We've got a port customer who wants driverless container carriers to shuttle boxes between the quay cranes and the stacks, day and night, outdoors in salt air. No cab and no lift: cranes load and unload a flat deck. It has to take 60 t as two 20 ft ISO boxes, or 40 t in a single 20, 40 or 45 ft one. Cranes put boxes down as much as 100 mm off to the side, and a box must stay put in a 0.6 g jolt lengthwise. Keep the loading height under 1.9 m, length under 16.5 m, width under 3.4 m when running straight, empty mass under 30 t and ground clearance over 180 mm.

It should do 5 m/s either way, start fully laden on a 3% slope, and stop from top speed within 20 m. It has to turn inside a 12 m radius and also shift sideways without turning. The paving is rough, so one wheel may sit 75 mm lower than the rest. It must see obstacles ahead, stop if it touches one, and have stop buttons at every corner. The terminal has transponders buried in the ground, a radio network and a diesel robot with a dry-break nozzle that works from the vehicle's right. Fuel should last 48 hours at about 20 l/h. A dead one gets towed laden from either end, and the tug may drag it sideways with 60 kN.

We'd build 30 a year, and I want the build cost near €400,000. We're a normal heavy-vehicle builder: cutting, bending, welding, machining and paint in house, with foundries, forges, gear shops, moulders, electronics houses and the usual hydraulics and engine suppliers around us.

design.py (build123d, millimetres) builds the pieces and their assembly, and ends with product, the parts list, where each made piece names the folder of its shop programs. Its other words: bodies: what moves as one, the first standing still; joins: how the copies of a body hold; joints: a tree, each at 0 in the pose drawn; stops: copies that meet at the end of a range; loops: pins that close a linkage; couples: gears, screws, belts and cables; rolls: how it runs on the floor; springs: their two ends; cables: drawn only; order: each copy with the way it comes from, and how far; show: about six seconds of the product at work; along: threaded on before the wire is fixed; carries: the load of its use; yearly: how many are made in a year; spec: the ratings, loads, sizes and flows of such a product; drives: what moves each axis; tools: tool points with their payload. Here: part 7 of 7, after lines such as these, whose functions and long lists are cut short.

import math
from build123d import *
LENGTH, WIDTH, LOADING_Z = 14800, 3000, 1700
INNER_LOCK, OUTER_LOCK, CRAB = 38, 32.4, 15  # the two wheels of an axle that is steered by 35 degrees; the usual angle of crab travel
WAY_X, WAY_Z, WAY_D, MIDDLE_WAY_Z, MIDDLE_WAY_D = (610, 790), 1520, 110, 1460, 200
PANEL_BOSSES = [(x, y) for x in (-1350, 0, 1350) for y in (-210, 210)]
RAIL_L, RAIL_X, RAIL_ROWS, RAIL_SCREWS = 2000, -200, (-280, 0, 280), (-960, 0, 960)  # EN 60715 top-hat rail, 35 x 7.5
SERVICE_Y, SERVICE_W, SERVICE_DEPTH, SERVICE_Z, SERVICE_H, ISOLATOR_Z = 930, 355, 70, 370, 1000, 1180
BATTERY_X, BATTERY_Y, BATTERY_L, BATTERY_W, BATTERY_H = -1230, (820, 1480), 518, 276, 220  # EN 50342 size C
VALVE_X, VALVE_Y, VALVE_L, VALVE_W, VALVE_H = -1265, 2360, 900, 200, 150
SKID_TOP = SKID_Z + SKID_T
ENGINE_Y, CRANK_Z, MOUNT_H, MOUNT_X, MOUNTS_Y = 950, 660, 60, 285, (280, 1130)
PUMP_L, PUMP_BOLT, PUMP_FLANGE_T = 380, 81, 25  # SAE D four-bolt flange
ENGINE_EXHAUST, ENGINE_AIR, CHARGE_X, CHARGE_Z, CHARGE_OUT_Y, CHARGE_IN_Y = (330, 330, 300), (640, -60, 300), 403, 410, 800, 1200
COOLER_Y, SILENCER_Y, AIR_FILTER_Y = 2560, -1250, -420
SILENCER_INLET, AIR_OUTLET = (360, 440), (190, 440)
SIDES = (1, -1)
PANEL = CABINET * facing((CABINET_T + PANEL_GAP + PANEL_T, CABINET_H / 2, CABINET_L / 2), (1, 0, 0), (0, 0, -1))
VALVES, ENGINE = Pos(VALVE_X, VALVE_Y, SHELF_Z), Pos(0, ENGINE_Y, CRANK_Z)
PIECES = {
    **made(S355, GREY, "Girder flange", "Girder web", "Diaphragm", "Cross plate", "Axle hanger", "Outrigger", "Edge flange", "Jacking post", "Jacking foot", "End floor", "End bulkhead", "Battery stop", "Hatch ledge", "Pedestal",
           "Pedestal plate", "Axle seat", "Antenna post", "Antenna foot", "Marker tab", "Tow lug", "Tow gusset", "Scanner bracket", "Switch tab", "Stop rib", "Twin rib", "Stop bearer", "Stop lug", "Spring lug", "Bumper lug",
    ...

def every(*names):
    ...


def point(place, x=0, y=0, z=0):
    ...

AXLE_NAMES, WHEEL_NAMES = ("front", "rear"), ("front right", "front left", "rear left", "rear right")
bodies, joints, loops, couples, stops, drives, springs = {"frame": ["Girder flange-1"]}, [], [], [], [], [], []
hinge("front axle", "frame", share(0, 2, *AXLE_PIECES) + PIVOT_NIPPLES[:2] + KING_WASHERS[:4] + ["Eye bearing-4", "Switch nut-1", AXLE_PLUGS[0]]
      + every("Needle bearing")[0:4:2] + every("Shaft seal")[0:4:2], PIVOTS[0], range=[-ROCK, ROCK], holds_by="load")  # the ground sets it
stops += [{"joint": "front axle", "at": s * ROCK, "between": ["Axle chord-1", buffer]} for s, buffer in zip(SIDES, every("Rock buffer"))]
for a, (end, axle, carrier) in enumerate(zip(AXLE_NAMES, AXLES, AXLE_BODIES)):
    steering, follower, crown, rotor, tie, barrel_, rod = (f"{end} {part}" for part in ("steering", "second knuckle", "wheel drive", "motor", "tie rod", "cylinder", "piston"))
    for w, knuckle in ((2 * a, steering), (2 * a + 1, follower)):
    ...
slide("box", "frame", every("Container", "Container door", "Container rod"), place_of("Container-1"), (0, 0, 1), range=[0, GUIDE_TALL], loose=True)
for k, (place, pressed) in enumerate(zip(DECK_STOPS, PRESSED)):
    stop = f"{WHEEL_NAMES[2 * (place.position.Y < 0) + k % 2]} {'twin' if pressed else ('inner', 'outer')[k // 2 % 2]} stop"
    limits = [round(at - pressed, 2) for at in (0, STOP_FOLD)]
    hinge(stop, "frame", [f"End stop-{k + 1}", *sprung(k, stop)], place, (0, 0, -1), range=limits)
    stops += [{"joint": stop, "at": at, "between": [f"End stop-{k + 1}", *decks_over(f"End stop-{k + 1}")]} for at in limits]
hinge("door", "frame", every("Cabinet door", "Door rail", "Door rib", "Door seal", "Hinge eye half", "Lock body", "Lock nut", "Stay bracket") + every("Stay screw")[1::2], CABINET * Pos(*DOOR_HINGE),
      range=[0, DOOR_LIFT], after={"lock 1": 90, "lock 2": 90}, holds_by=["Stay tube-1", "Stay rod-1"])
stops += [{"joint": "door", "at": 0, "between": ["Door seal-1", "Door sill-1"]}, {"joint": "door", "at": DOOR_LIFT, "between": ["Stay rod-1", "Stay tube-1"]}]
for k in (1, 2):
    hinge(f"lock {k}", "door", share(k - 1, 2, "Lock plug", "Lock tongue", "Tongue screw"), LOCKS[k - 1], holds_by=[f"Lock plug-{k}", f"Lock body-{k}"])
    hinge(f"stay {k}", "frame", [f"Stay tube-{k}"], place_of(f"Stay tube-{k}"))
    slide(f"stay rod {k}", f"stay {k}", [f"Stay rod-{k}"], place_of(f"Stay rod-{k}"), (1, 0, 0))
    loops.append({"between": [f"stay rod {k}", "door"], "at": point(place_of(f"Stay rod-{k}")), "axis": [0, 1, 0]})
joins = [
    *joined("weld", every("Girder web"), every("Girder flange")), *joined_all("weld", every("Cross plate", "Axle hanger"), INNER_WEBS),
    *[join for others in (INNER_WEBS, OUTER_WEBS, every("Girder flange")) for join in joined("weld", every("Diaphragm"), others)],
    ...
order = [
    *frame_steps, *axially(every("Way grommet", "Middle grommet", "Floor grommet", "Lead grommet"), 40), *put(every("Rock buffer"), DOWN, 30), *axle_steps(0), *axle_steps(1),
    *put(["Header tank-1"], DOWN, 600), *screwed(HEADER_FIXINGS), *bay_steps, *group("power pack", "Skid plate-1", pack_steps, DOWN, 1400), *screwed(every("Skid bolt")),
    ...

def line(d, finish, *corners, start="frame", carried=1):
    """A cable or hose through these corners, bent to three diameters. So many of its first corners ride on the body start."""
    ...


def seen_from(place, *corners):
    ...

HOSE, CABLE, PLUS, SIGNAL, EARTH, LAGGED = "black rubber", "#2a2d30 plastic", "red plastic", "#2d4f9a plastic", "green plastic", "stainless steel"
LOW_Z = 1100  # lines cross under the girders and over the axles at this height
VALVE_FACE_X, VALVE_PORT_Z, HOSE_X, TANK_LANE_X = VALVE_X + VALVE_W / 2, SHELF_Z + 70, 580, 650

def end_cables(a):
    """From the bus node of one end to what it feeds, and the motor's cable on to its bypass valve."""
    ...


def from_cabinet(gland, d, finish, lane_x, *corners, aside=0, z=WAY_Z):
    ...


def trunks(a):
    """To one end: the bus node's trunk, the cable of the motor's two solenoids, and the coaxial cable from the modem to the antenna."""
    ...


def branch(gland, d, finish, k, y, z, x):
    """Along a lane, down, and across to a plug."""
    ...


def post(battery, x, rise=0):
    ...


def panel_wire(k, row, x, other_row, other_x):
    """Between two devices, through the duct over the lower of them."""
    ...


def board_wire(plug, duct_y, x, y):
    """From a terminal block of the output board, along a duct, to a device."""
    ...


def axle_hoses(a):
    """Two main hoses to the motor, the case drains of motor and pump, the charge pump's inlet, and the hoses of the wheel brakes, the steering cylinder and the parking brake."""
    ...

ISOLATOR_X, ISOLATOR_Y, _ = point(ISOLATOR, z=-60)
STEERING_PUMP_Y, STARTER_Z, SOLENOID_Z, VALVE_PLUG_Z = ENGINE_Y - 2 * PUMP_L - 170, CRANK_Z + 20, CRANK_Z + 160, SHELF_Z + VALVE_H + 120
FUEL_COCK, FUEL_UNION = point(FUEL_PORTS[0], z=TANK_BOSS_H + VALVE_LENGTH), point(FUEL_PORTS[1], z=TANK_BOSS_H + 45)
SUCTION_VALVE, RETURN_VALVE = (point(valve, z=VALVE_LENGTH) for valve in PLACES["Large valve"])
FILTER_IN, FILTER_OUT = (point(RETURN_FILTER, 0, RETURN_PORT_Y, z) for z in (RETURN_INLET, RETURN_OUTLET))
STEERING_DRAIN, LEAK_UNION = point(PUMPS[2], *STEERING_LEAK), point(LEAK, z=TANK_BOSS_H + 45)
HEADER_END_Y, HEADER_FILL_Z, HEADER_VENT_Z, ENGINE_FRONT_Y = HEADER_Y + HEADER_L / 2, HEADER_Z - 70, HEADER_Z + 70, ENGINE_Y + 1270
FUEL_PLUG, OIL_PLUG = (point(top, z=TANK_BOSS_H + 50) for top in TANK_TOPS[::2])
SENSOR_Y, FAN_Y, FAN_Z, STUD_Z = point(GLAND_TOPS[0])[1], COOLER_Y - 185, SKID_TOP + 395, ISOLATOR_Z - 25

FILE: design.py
AIR_INLET, SILENCER_TOP = point(ENGINE, *ENGINE_AIR), (0, SILENCER_Y + SILENCER_INLET[0], SKID_TOP + SILENCER_INLET[1])

# Supply: two 12 V 225 Ah batteries in series and the engine's 28 V 100 A alternator. Both poles pass the isolator (250 A), which feeds the starter by 2 x 70 mm2 and,
#   over its 63 A fuse, the cabinet by 2 x 16 mm2. There the DC converter gives a steady 24 V 40 A to the breaker bank; the loads take 38 A. A strap bonds the engine to the frame,
#   and a wire the minus terminals to the cabinet.
# Power to the wheels is hydraulic: each travel pump feeds one axle's motor by two hoses, 400 bar, and its charge pump draws from the tank and fills the loop through a filter.
#   The steering pump feeds the valve block and its accumulators, 150 l/min at 250 bar. Block, fan and the drains of the travel drive, 2 x 50 l/min, return through cooler and return filter
#   to the far side of the tank's baffle; a loss of 45 kW leaves the oil 38 K over the air. The steering pump's case bears no back pressure, and drains straight to that side.
# Travel pumps, 2 x 1.5 A:             valve amplifiers 1 and 2, a cable each.
# Motor displacement, 2 x 1 A:         valve amplifiers 3 and 4, a cable each.
# Motor bypass valves, 2 x 1.3 A:      the feed of amplifiers 1 and 2, motor cables. When they drop, the motors freewheel.
# Steering valves, 2 x 2 A:            valve amplifiers 5 and 6, valve cable.
# Wheel brake valves, 2 x 1 A:         valve amplifiers 7 and 8, valve cable. Each axle has its own circuit from an accumulator, and brakes as the current falls.
# Parking brake valves, 2 x 1.3 A:     output board channels 1 and 2, valve cable; one for each axle. When they drop, the brakes close by their springs, through throttles that take 6 s:
#   even with the supply lost, the vehicle stands by then. So a half-shaft has the motor's 3,650 N m at most, or the 3,940 of this brake if the wheel brakes fail, and never both.
# Unloading valve, 1.3 A:              output board channel 3, valve cable. When it drops, the steering pump's line is without pressure.
# Engine run solenoid, 1 A:            output board channel 4, engine cable. When it drops, the engine stops.
# Engine control, 5 A, fan valve, 1 A, and tank sensors: PLC, by the engine cable, the valve cable and a cable for each tank; the fan's motor is hydraulic.
# Lamps and side markers, 2 x 2.2 A:   a fused output of the bus node for each colour of each corner, four cores to a cluster. Their feed in the trunk passes no safety relay.
# Motor encoders, angle sensors, transponder antennas, scanners: bus node of their end, trunk, PLC and navigation computer.
# Radio antennas:                      a coaxial cable each to the modem. Modem and gyro have a data line each to the navigation computer.
# Stop buttons and bumper switches:    two channels through the trunks to safety relay 1. It cuts amplifiers 1, 2, 7 and 8 at once: the pumps swivel to zero, the motors freewheel and the wheel brakes close.
#   Its delayed contacts cut the other amplifiers and the output board 6 s later: steering and engine stop, and the parking brakes close.
# Scanners and the PLC's watchdog:     two channels to safety relay 2. It cuts amplifiers 1, 2, 7 and 8 likewise, while the steering holds its course and the engine runs on.
# Cleats every 500 mm, cable lugs, plugs and hose clamps are left out
cables = [
    line(16, PLUS, post(0, 90), post(0, 90, 60), post(1, -90, 60), post(1, -90)),
    line(16, PLUS, post(0, -90), post(0, -90, 100), (BATTERY_X - 90, ISOLATOR_Y - 36, STUD_Z), (ISOLATOR_X, ISOLATOR_Y - 36, STUD_Z)),
    line(16, CABLE, post(1, 90), post(1, 90, 120), (BATTERY_X, ISOLATOR_Y + 36, STUD_Z), (ISOLATOR_X, ISOLATOR_Y + 36, STUD_Z)),
    *(line(16, finish, (ISOLATOR_X, y, STUD_Z), (-1100, y, STUD_Z), (-900, y, 1000), (-480, y, 1000), (-480, starter_y, STARTER_Z), (-340, starter_y, STARTER_Z))
      for finish, y, starter_y in ((PLUS, ISOLATOR_Y - 12, ENGINE_Y + 300), (CABLE, ISOLATOR_Y + 12, ENGINE_Y + 450))),
    line(10, CABLE, (-230, ENGINE_Y + 700, 560), (-330, ENGINE_Y + 700, 560), (-330, ENGINE_Y + 700, SKID_TOP)),
    line(10, PLUS, *seen_from(ENGINE, (-290, 520, 20), (-290, 750, 20), (-290, 930, 180), (-290, 1030, 180))),
    branch(11, 14, PLUS, -2, ISOLATOR_Y + 20, ISOLATOR_Z + 25, ISOLATOR_X),
    branch(10, 14, CABLE, -1, VALVE_Y - 370, VALVE_PLUG_Z, VALVE_X + 40),
    branch(9, 12, CABLE, 0, ENGINE_Y + 850, CRANK_Z + 240, -245),
    *(branch(8 - k, 10, CABLE, 1 + k, ENGINE_Y - k * PUMP_L - 180, SOLENOID_Z, -135) for k in (0, 1)),
    *(line(6, CABLE, *seen_from(VALVES, *((x, y + dy, VALVE_H + 120) for x, dy in ((-40, 10), (-90, 10), (-90, 110), (-40, 110))))) for y in (-370, -250)),
    *trunks(0), *trunks(1),
    *(from_cabinet(0, 6, CABLE, 4 * s - 800, (4 * s - 800, SENSOR_Y, LOW_Z + 35 + 4 * s), (WAY_X[1] - 10 * s, SENSOR_Y, LOW_Z + 35 + 4 * s), (WAY_X[1] - 10 * s, SENSOR_Y, WAY_Z),
                   (WAY_X[1] - 10 * s, plug[1], WAY_Z), (*plug[:2], WAY_Z), plug, aside=4 * s, z=WAY_Z + 4 * s) for s, plug in zip(SIDES, (FUEL_PLUG, OIL_PLUG))),
    *end_cables(0), *end_cables(1),
    *(panel_wire(k, *ends) for k, ends in enumerate([(2, -650, 0, -1000), (0, -950, 0, -800), (0, -750, 1, -900), (0, -700, 2, -700), (0, -600, 1, -550), (0, -550, 1, -350), (2, -200, 0, -350), (2, -250, 0, -250),
                                                     *((2, 50 * k - 100, 0, 100 * k) for k in range(8)), (1, -800, 2, -450), (1, 300, 2, 300), (1, -350, 1, -1000), (1, -500, 1, -950)])),
    board_wire("supply", 130, 350, RAIL_ROWS[2] - 35), board_wire("loads", 150, 400, RAIL_ROWS[2] - 35), board_wire("commands", -140, 450, -65),
    line(6, EARTH, *seen_from(PANEL, (-750, RAIL_ROWS[2] - 35, 35), (-750, PANEL_BOSSES[1][1], 35), (*PANEL_BOSSES[1], 35), (*PANEL_BOSSES[1], 8))),
    *axle_hoses(0), *axle_hoses(1),
    line(32, HOSE, (-100, STEERING_PUMP_Y, CRANK_Z), (-300, STEERING_PUMP_Y, CRANK_Z), (-560, STEERING_PUMP_Y, 800), (-860, STEERING_PUMP_Y, 800), (-860, VALVE_Y - 90, 800), (VALVE_FACE_X, VALVE_Y - 90, 800)),
    line(20, HOSE, (VALVE_FACE_X, FAN_Y, FAN_Z), (-85, FAN_Y, FAN_Z)),
    line(20, HOSE, (85, FAN_Y, FAN_Z), (540, FAN_Y, FAN_Z), (540, COOLER_Y - 30, FAN_Z), (440, COOLER_Y - 30, FAN_Z)),
    line(38, HOSE, (VALVE_FACE_X, COOLER_Y - 50, 800), (-440, COOLER_Y - 50, 800)),
    line(64, HOSE, (440, COOLER_Y, 950), (FILTER_IN[0], COOLER_Y, 950), (FILTER_IN[0], 2000, FILTER_IN[2]), FILTER_IN),
    line(64, HOSE, FILTER_OUT, (FILTER_OUT[0], -450, FILTER_OUT[2]), (TANK_LANE_X, -950, RETURN_VALVE[2]), (TANK_LANE_X, *RETURN_VALVE[1:]), RETURN_VALVE),
    line(64, HOSE, SUCTION_VALVE, (TANK_LANE_X, *SUCTION_VALVE[1:]), (TANK_LANE_X, STEERING_PUMP_Y, SUCTION_VALVE[2]), (190, STEERING_PUMP_Y, CRANK_Z), (100, STEERING_PUMP_Y, CRANK_Z)),
    line(22, HOSE, STEERING_DRAIN, (520, *STEERING_DRAIN[1:]), (520, STEERING_DRAIN[1], LEAK_UNION[2]), (520, *LEAK_UNION[1:]), LEAK_UNION),
    line(18, HOSE, FUEL_COCK, (500, *FUEL_COCK[1:]), (500, ENGINE_Y + 850, FUEL_COCK[2]), (500, ENGINE_Y + 850, 600), (290, ENGINE_Y + 850, 600)),

    line(14, HOSE, (290, ENGINE_Y + 930, 600), (900, ENGINE_Y + 930, 600), (900, ENGINE_Y + 930, FUEL_UNION[2]), (900, *FUEL_UNION[1:]), FUEL_UNION),
    *(line(36, HOSE, (s * 140, ENGINE_FRONT_Y, z), (s * 140, ENGINE_FRONT_Y + 80, z), (s * 340, COOLER_Y - 150, z), (s * 340, COOLER_Y - 70, z)) for s, z in ((1, 1100), (-1, 450))),
    # The header tank feeds the water pump's inlet; cylinder head and cooler vent into it from their highest points
    line(25, HOSE, (180, HEADER_END_Y, HEADER_FILL_Z), (180, ENGINE_FRONT_Y + 90, HEADER_FILL_Z), (-130, ENGINE_FRONT_Y + 90, HEADER_FILL_Z - 40), (-130, ENGINE_FRONT_Y + 90, 880), (-130, ENGINE_FRONT_Y, 880)),
    line(10, HOSE, (130, ENGINE_FRONT_Y - 10, CRANK_Z + 540), (130, ENGINE_FRONT_Y - 10, HEADER_VENT_Z), (130, HEADER_END_Y, HEADER_VENT_Z)),
    line(10, HOSE, (220, COOLER_Y, SKID_TOP + 780), (220, COOLER_Y, HEADER_VENT_Z), (220, HEADER_END_Y, HEADER_VENT_Z)),
    # Air runs from the filter to the engine's intake pipe and compressor, through the cooler, and to the inlet manifold
    line(90, HOSE, *((0, AIR_FILTER_Y + AIR_OUTLET[0] + y, SKID_TOP + AIR_OUTLET[1]) for y in (0, 140)), (AIR_INLET[0], 640, AIR_INLET[2]), AIR_INLET),
    *(line(70, HOSE, point(ENGINE, s * CHARGE_X, y, CHARGE_Z), (s * CHARGE_X, COOLER_Y - 70, CRANK_Z + CHARGE_Z)) for s, y in zip(SIDES, (CHARGE_OUT_Y, CHARGE_IN_Y))),
    # The exhaust pipe is 90 across in 20 of lagging. It runs from the engine's bellows through the cross plates, high above pumps and air filter
    line(130, LAGGED, point(ENGINE, *ENGINE_EXHAUST), (330, 1150, CRANK_Z + 300), (120, 780, 1010), (0, 420, MIDDLE_WAY_Z), (*SILENCER_TOP[:2], MIDDLE_WAY_Z), SILENCER_TOP),
]
product = {
    "name": "Automated container transport vehicle",
    "yearly": 30,
    "pieces": PIECES,
    "bodies": bodies,
    "joins": joins,
    "joints": joints,
    "stops": stops,
    "loops": loops,
    "couples": couples,
    "springs": springs,
    "drives": drives,
    "rolls": {"along": [0, 1, 0], "wheels": [[f"{side} wheel", f"Tyre-{w + 1}"] for w, side in enumerate(WHEEL_NAMES)]},
    "tools": [{"on": "Middle deck-1", "at": [0, 0, LOADING_Z], "payload_kg": 60000}],
    "carries": [{"on": every("Corner pad", "Middle pad"), "newtons": 589000}],  # two 20 ft boxes of 30 t
    "cables": cables,
    "order": order,
    "show": [
        {"move": {"roll": 2400}, "seconds": 1.6},
        {"move": {"front steering": OUTER_LOCK, "rear steering": -INNER_LOCK}, "seconds": 1.1},
        {"move": {"front steering": -CRAB, "rear steering": -CRAB}, "seconds": 1.4},
        {"move": {"front steering": 0, "rear steering": 0}, "seconds": 1.0},
        {"move": {"roll": 0}, "seconds": 1.6},
    ],
    "spec": {"size": [WIDTH, LENGTH, None], "grams": 25_000_000, "volts": 24},
}
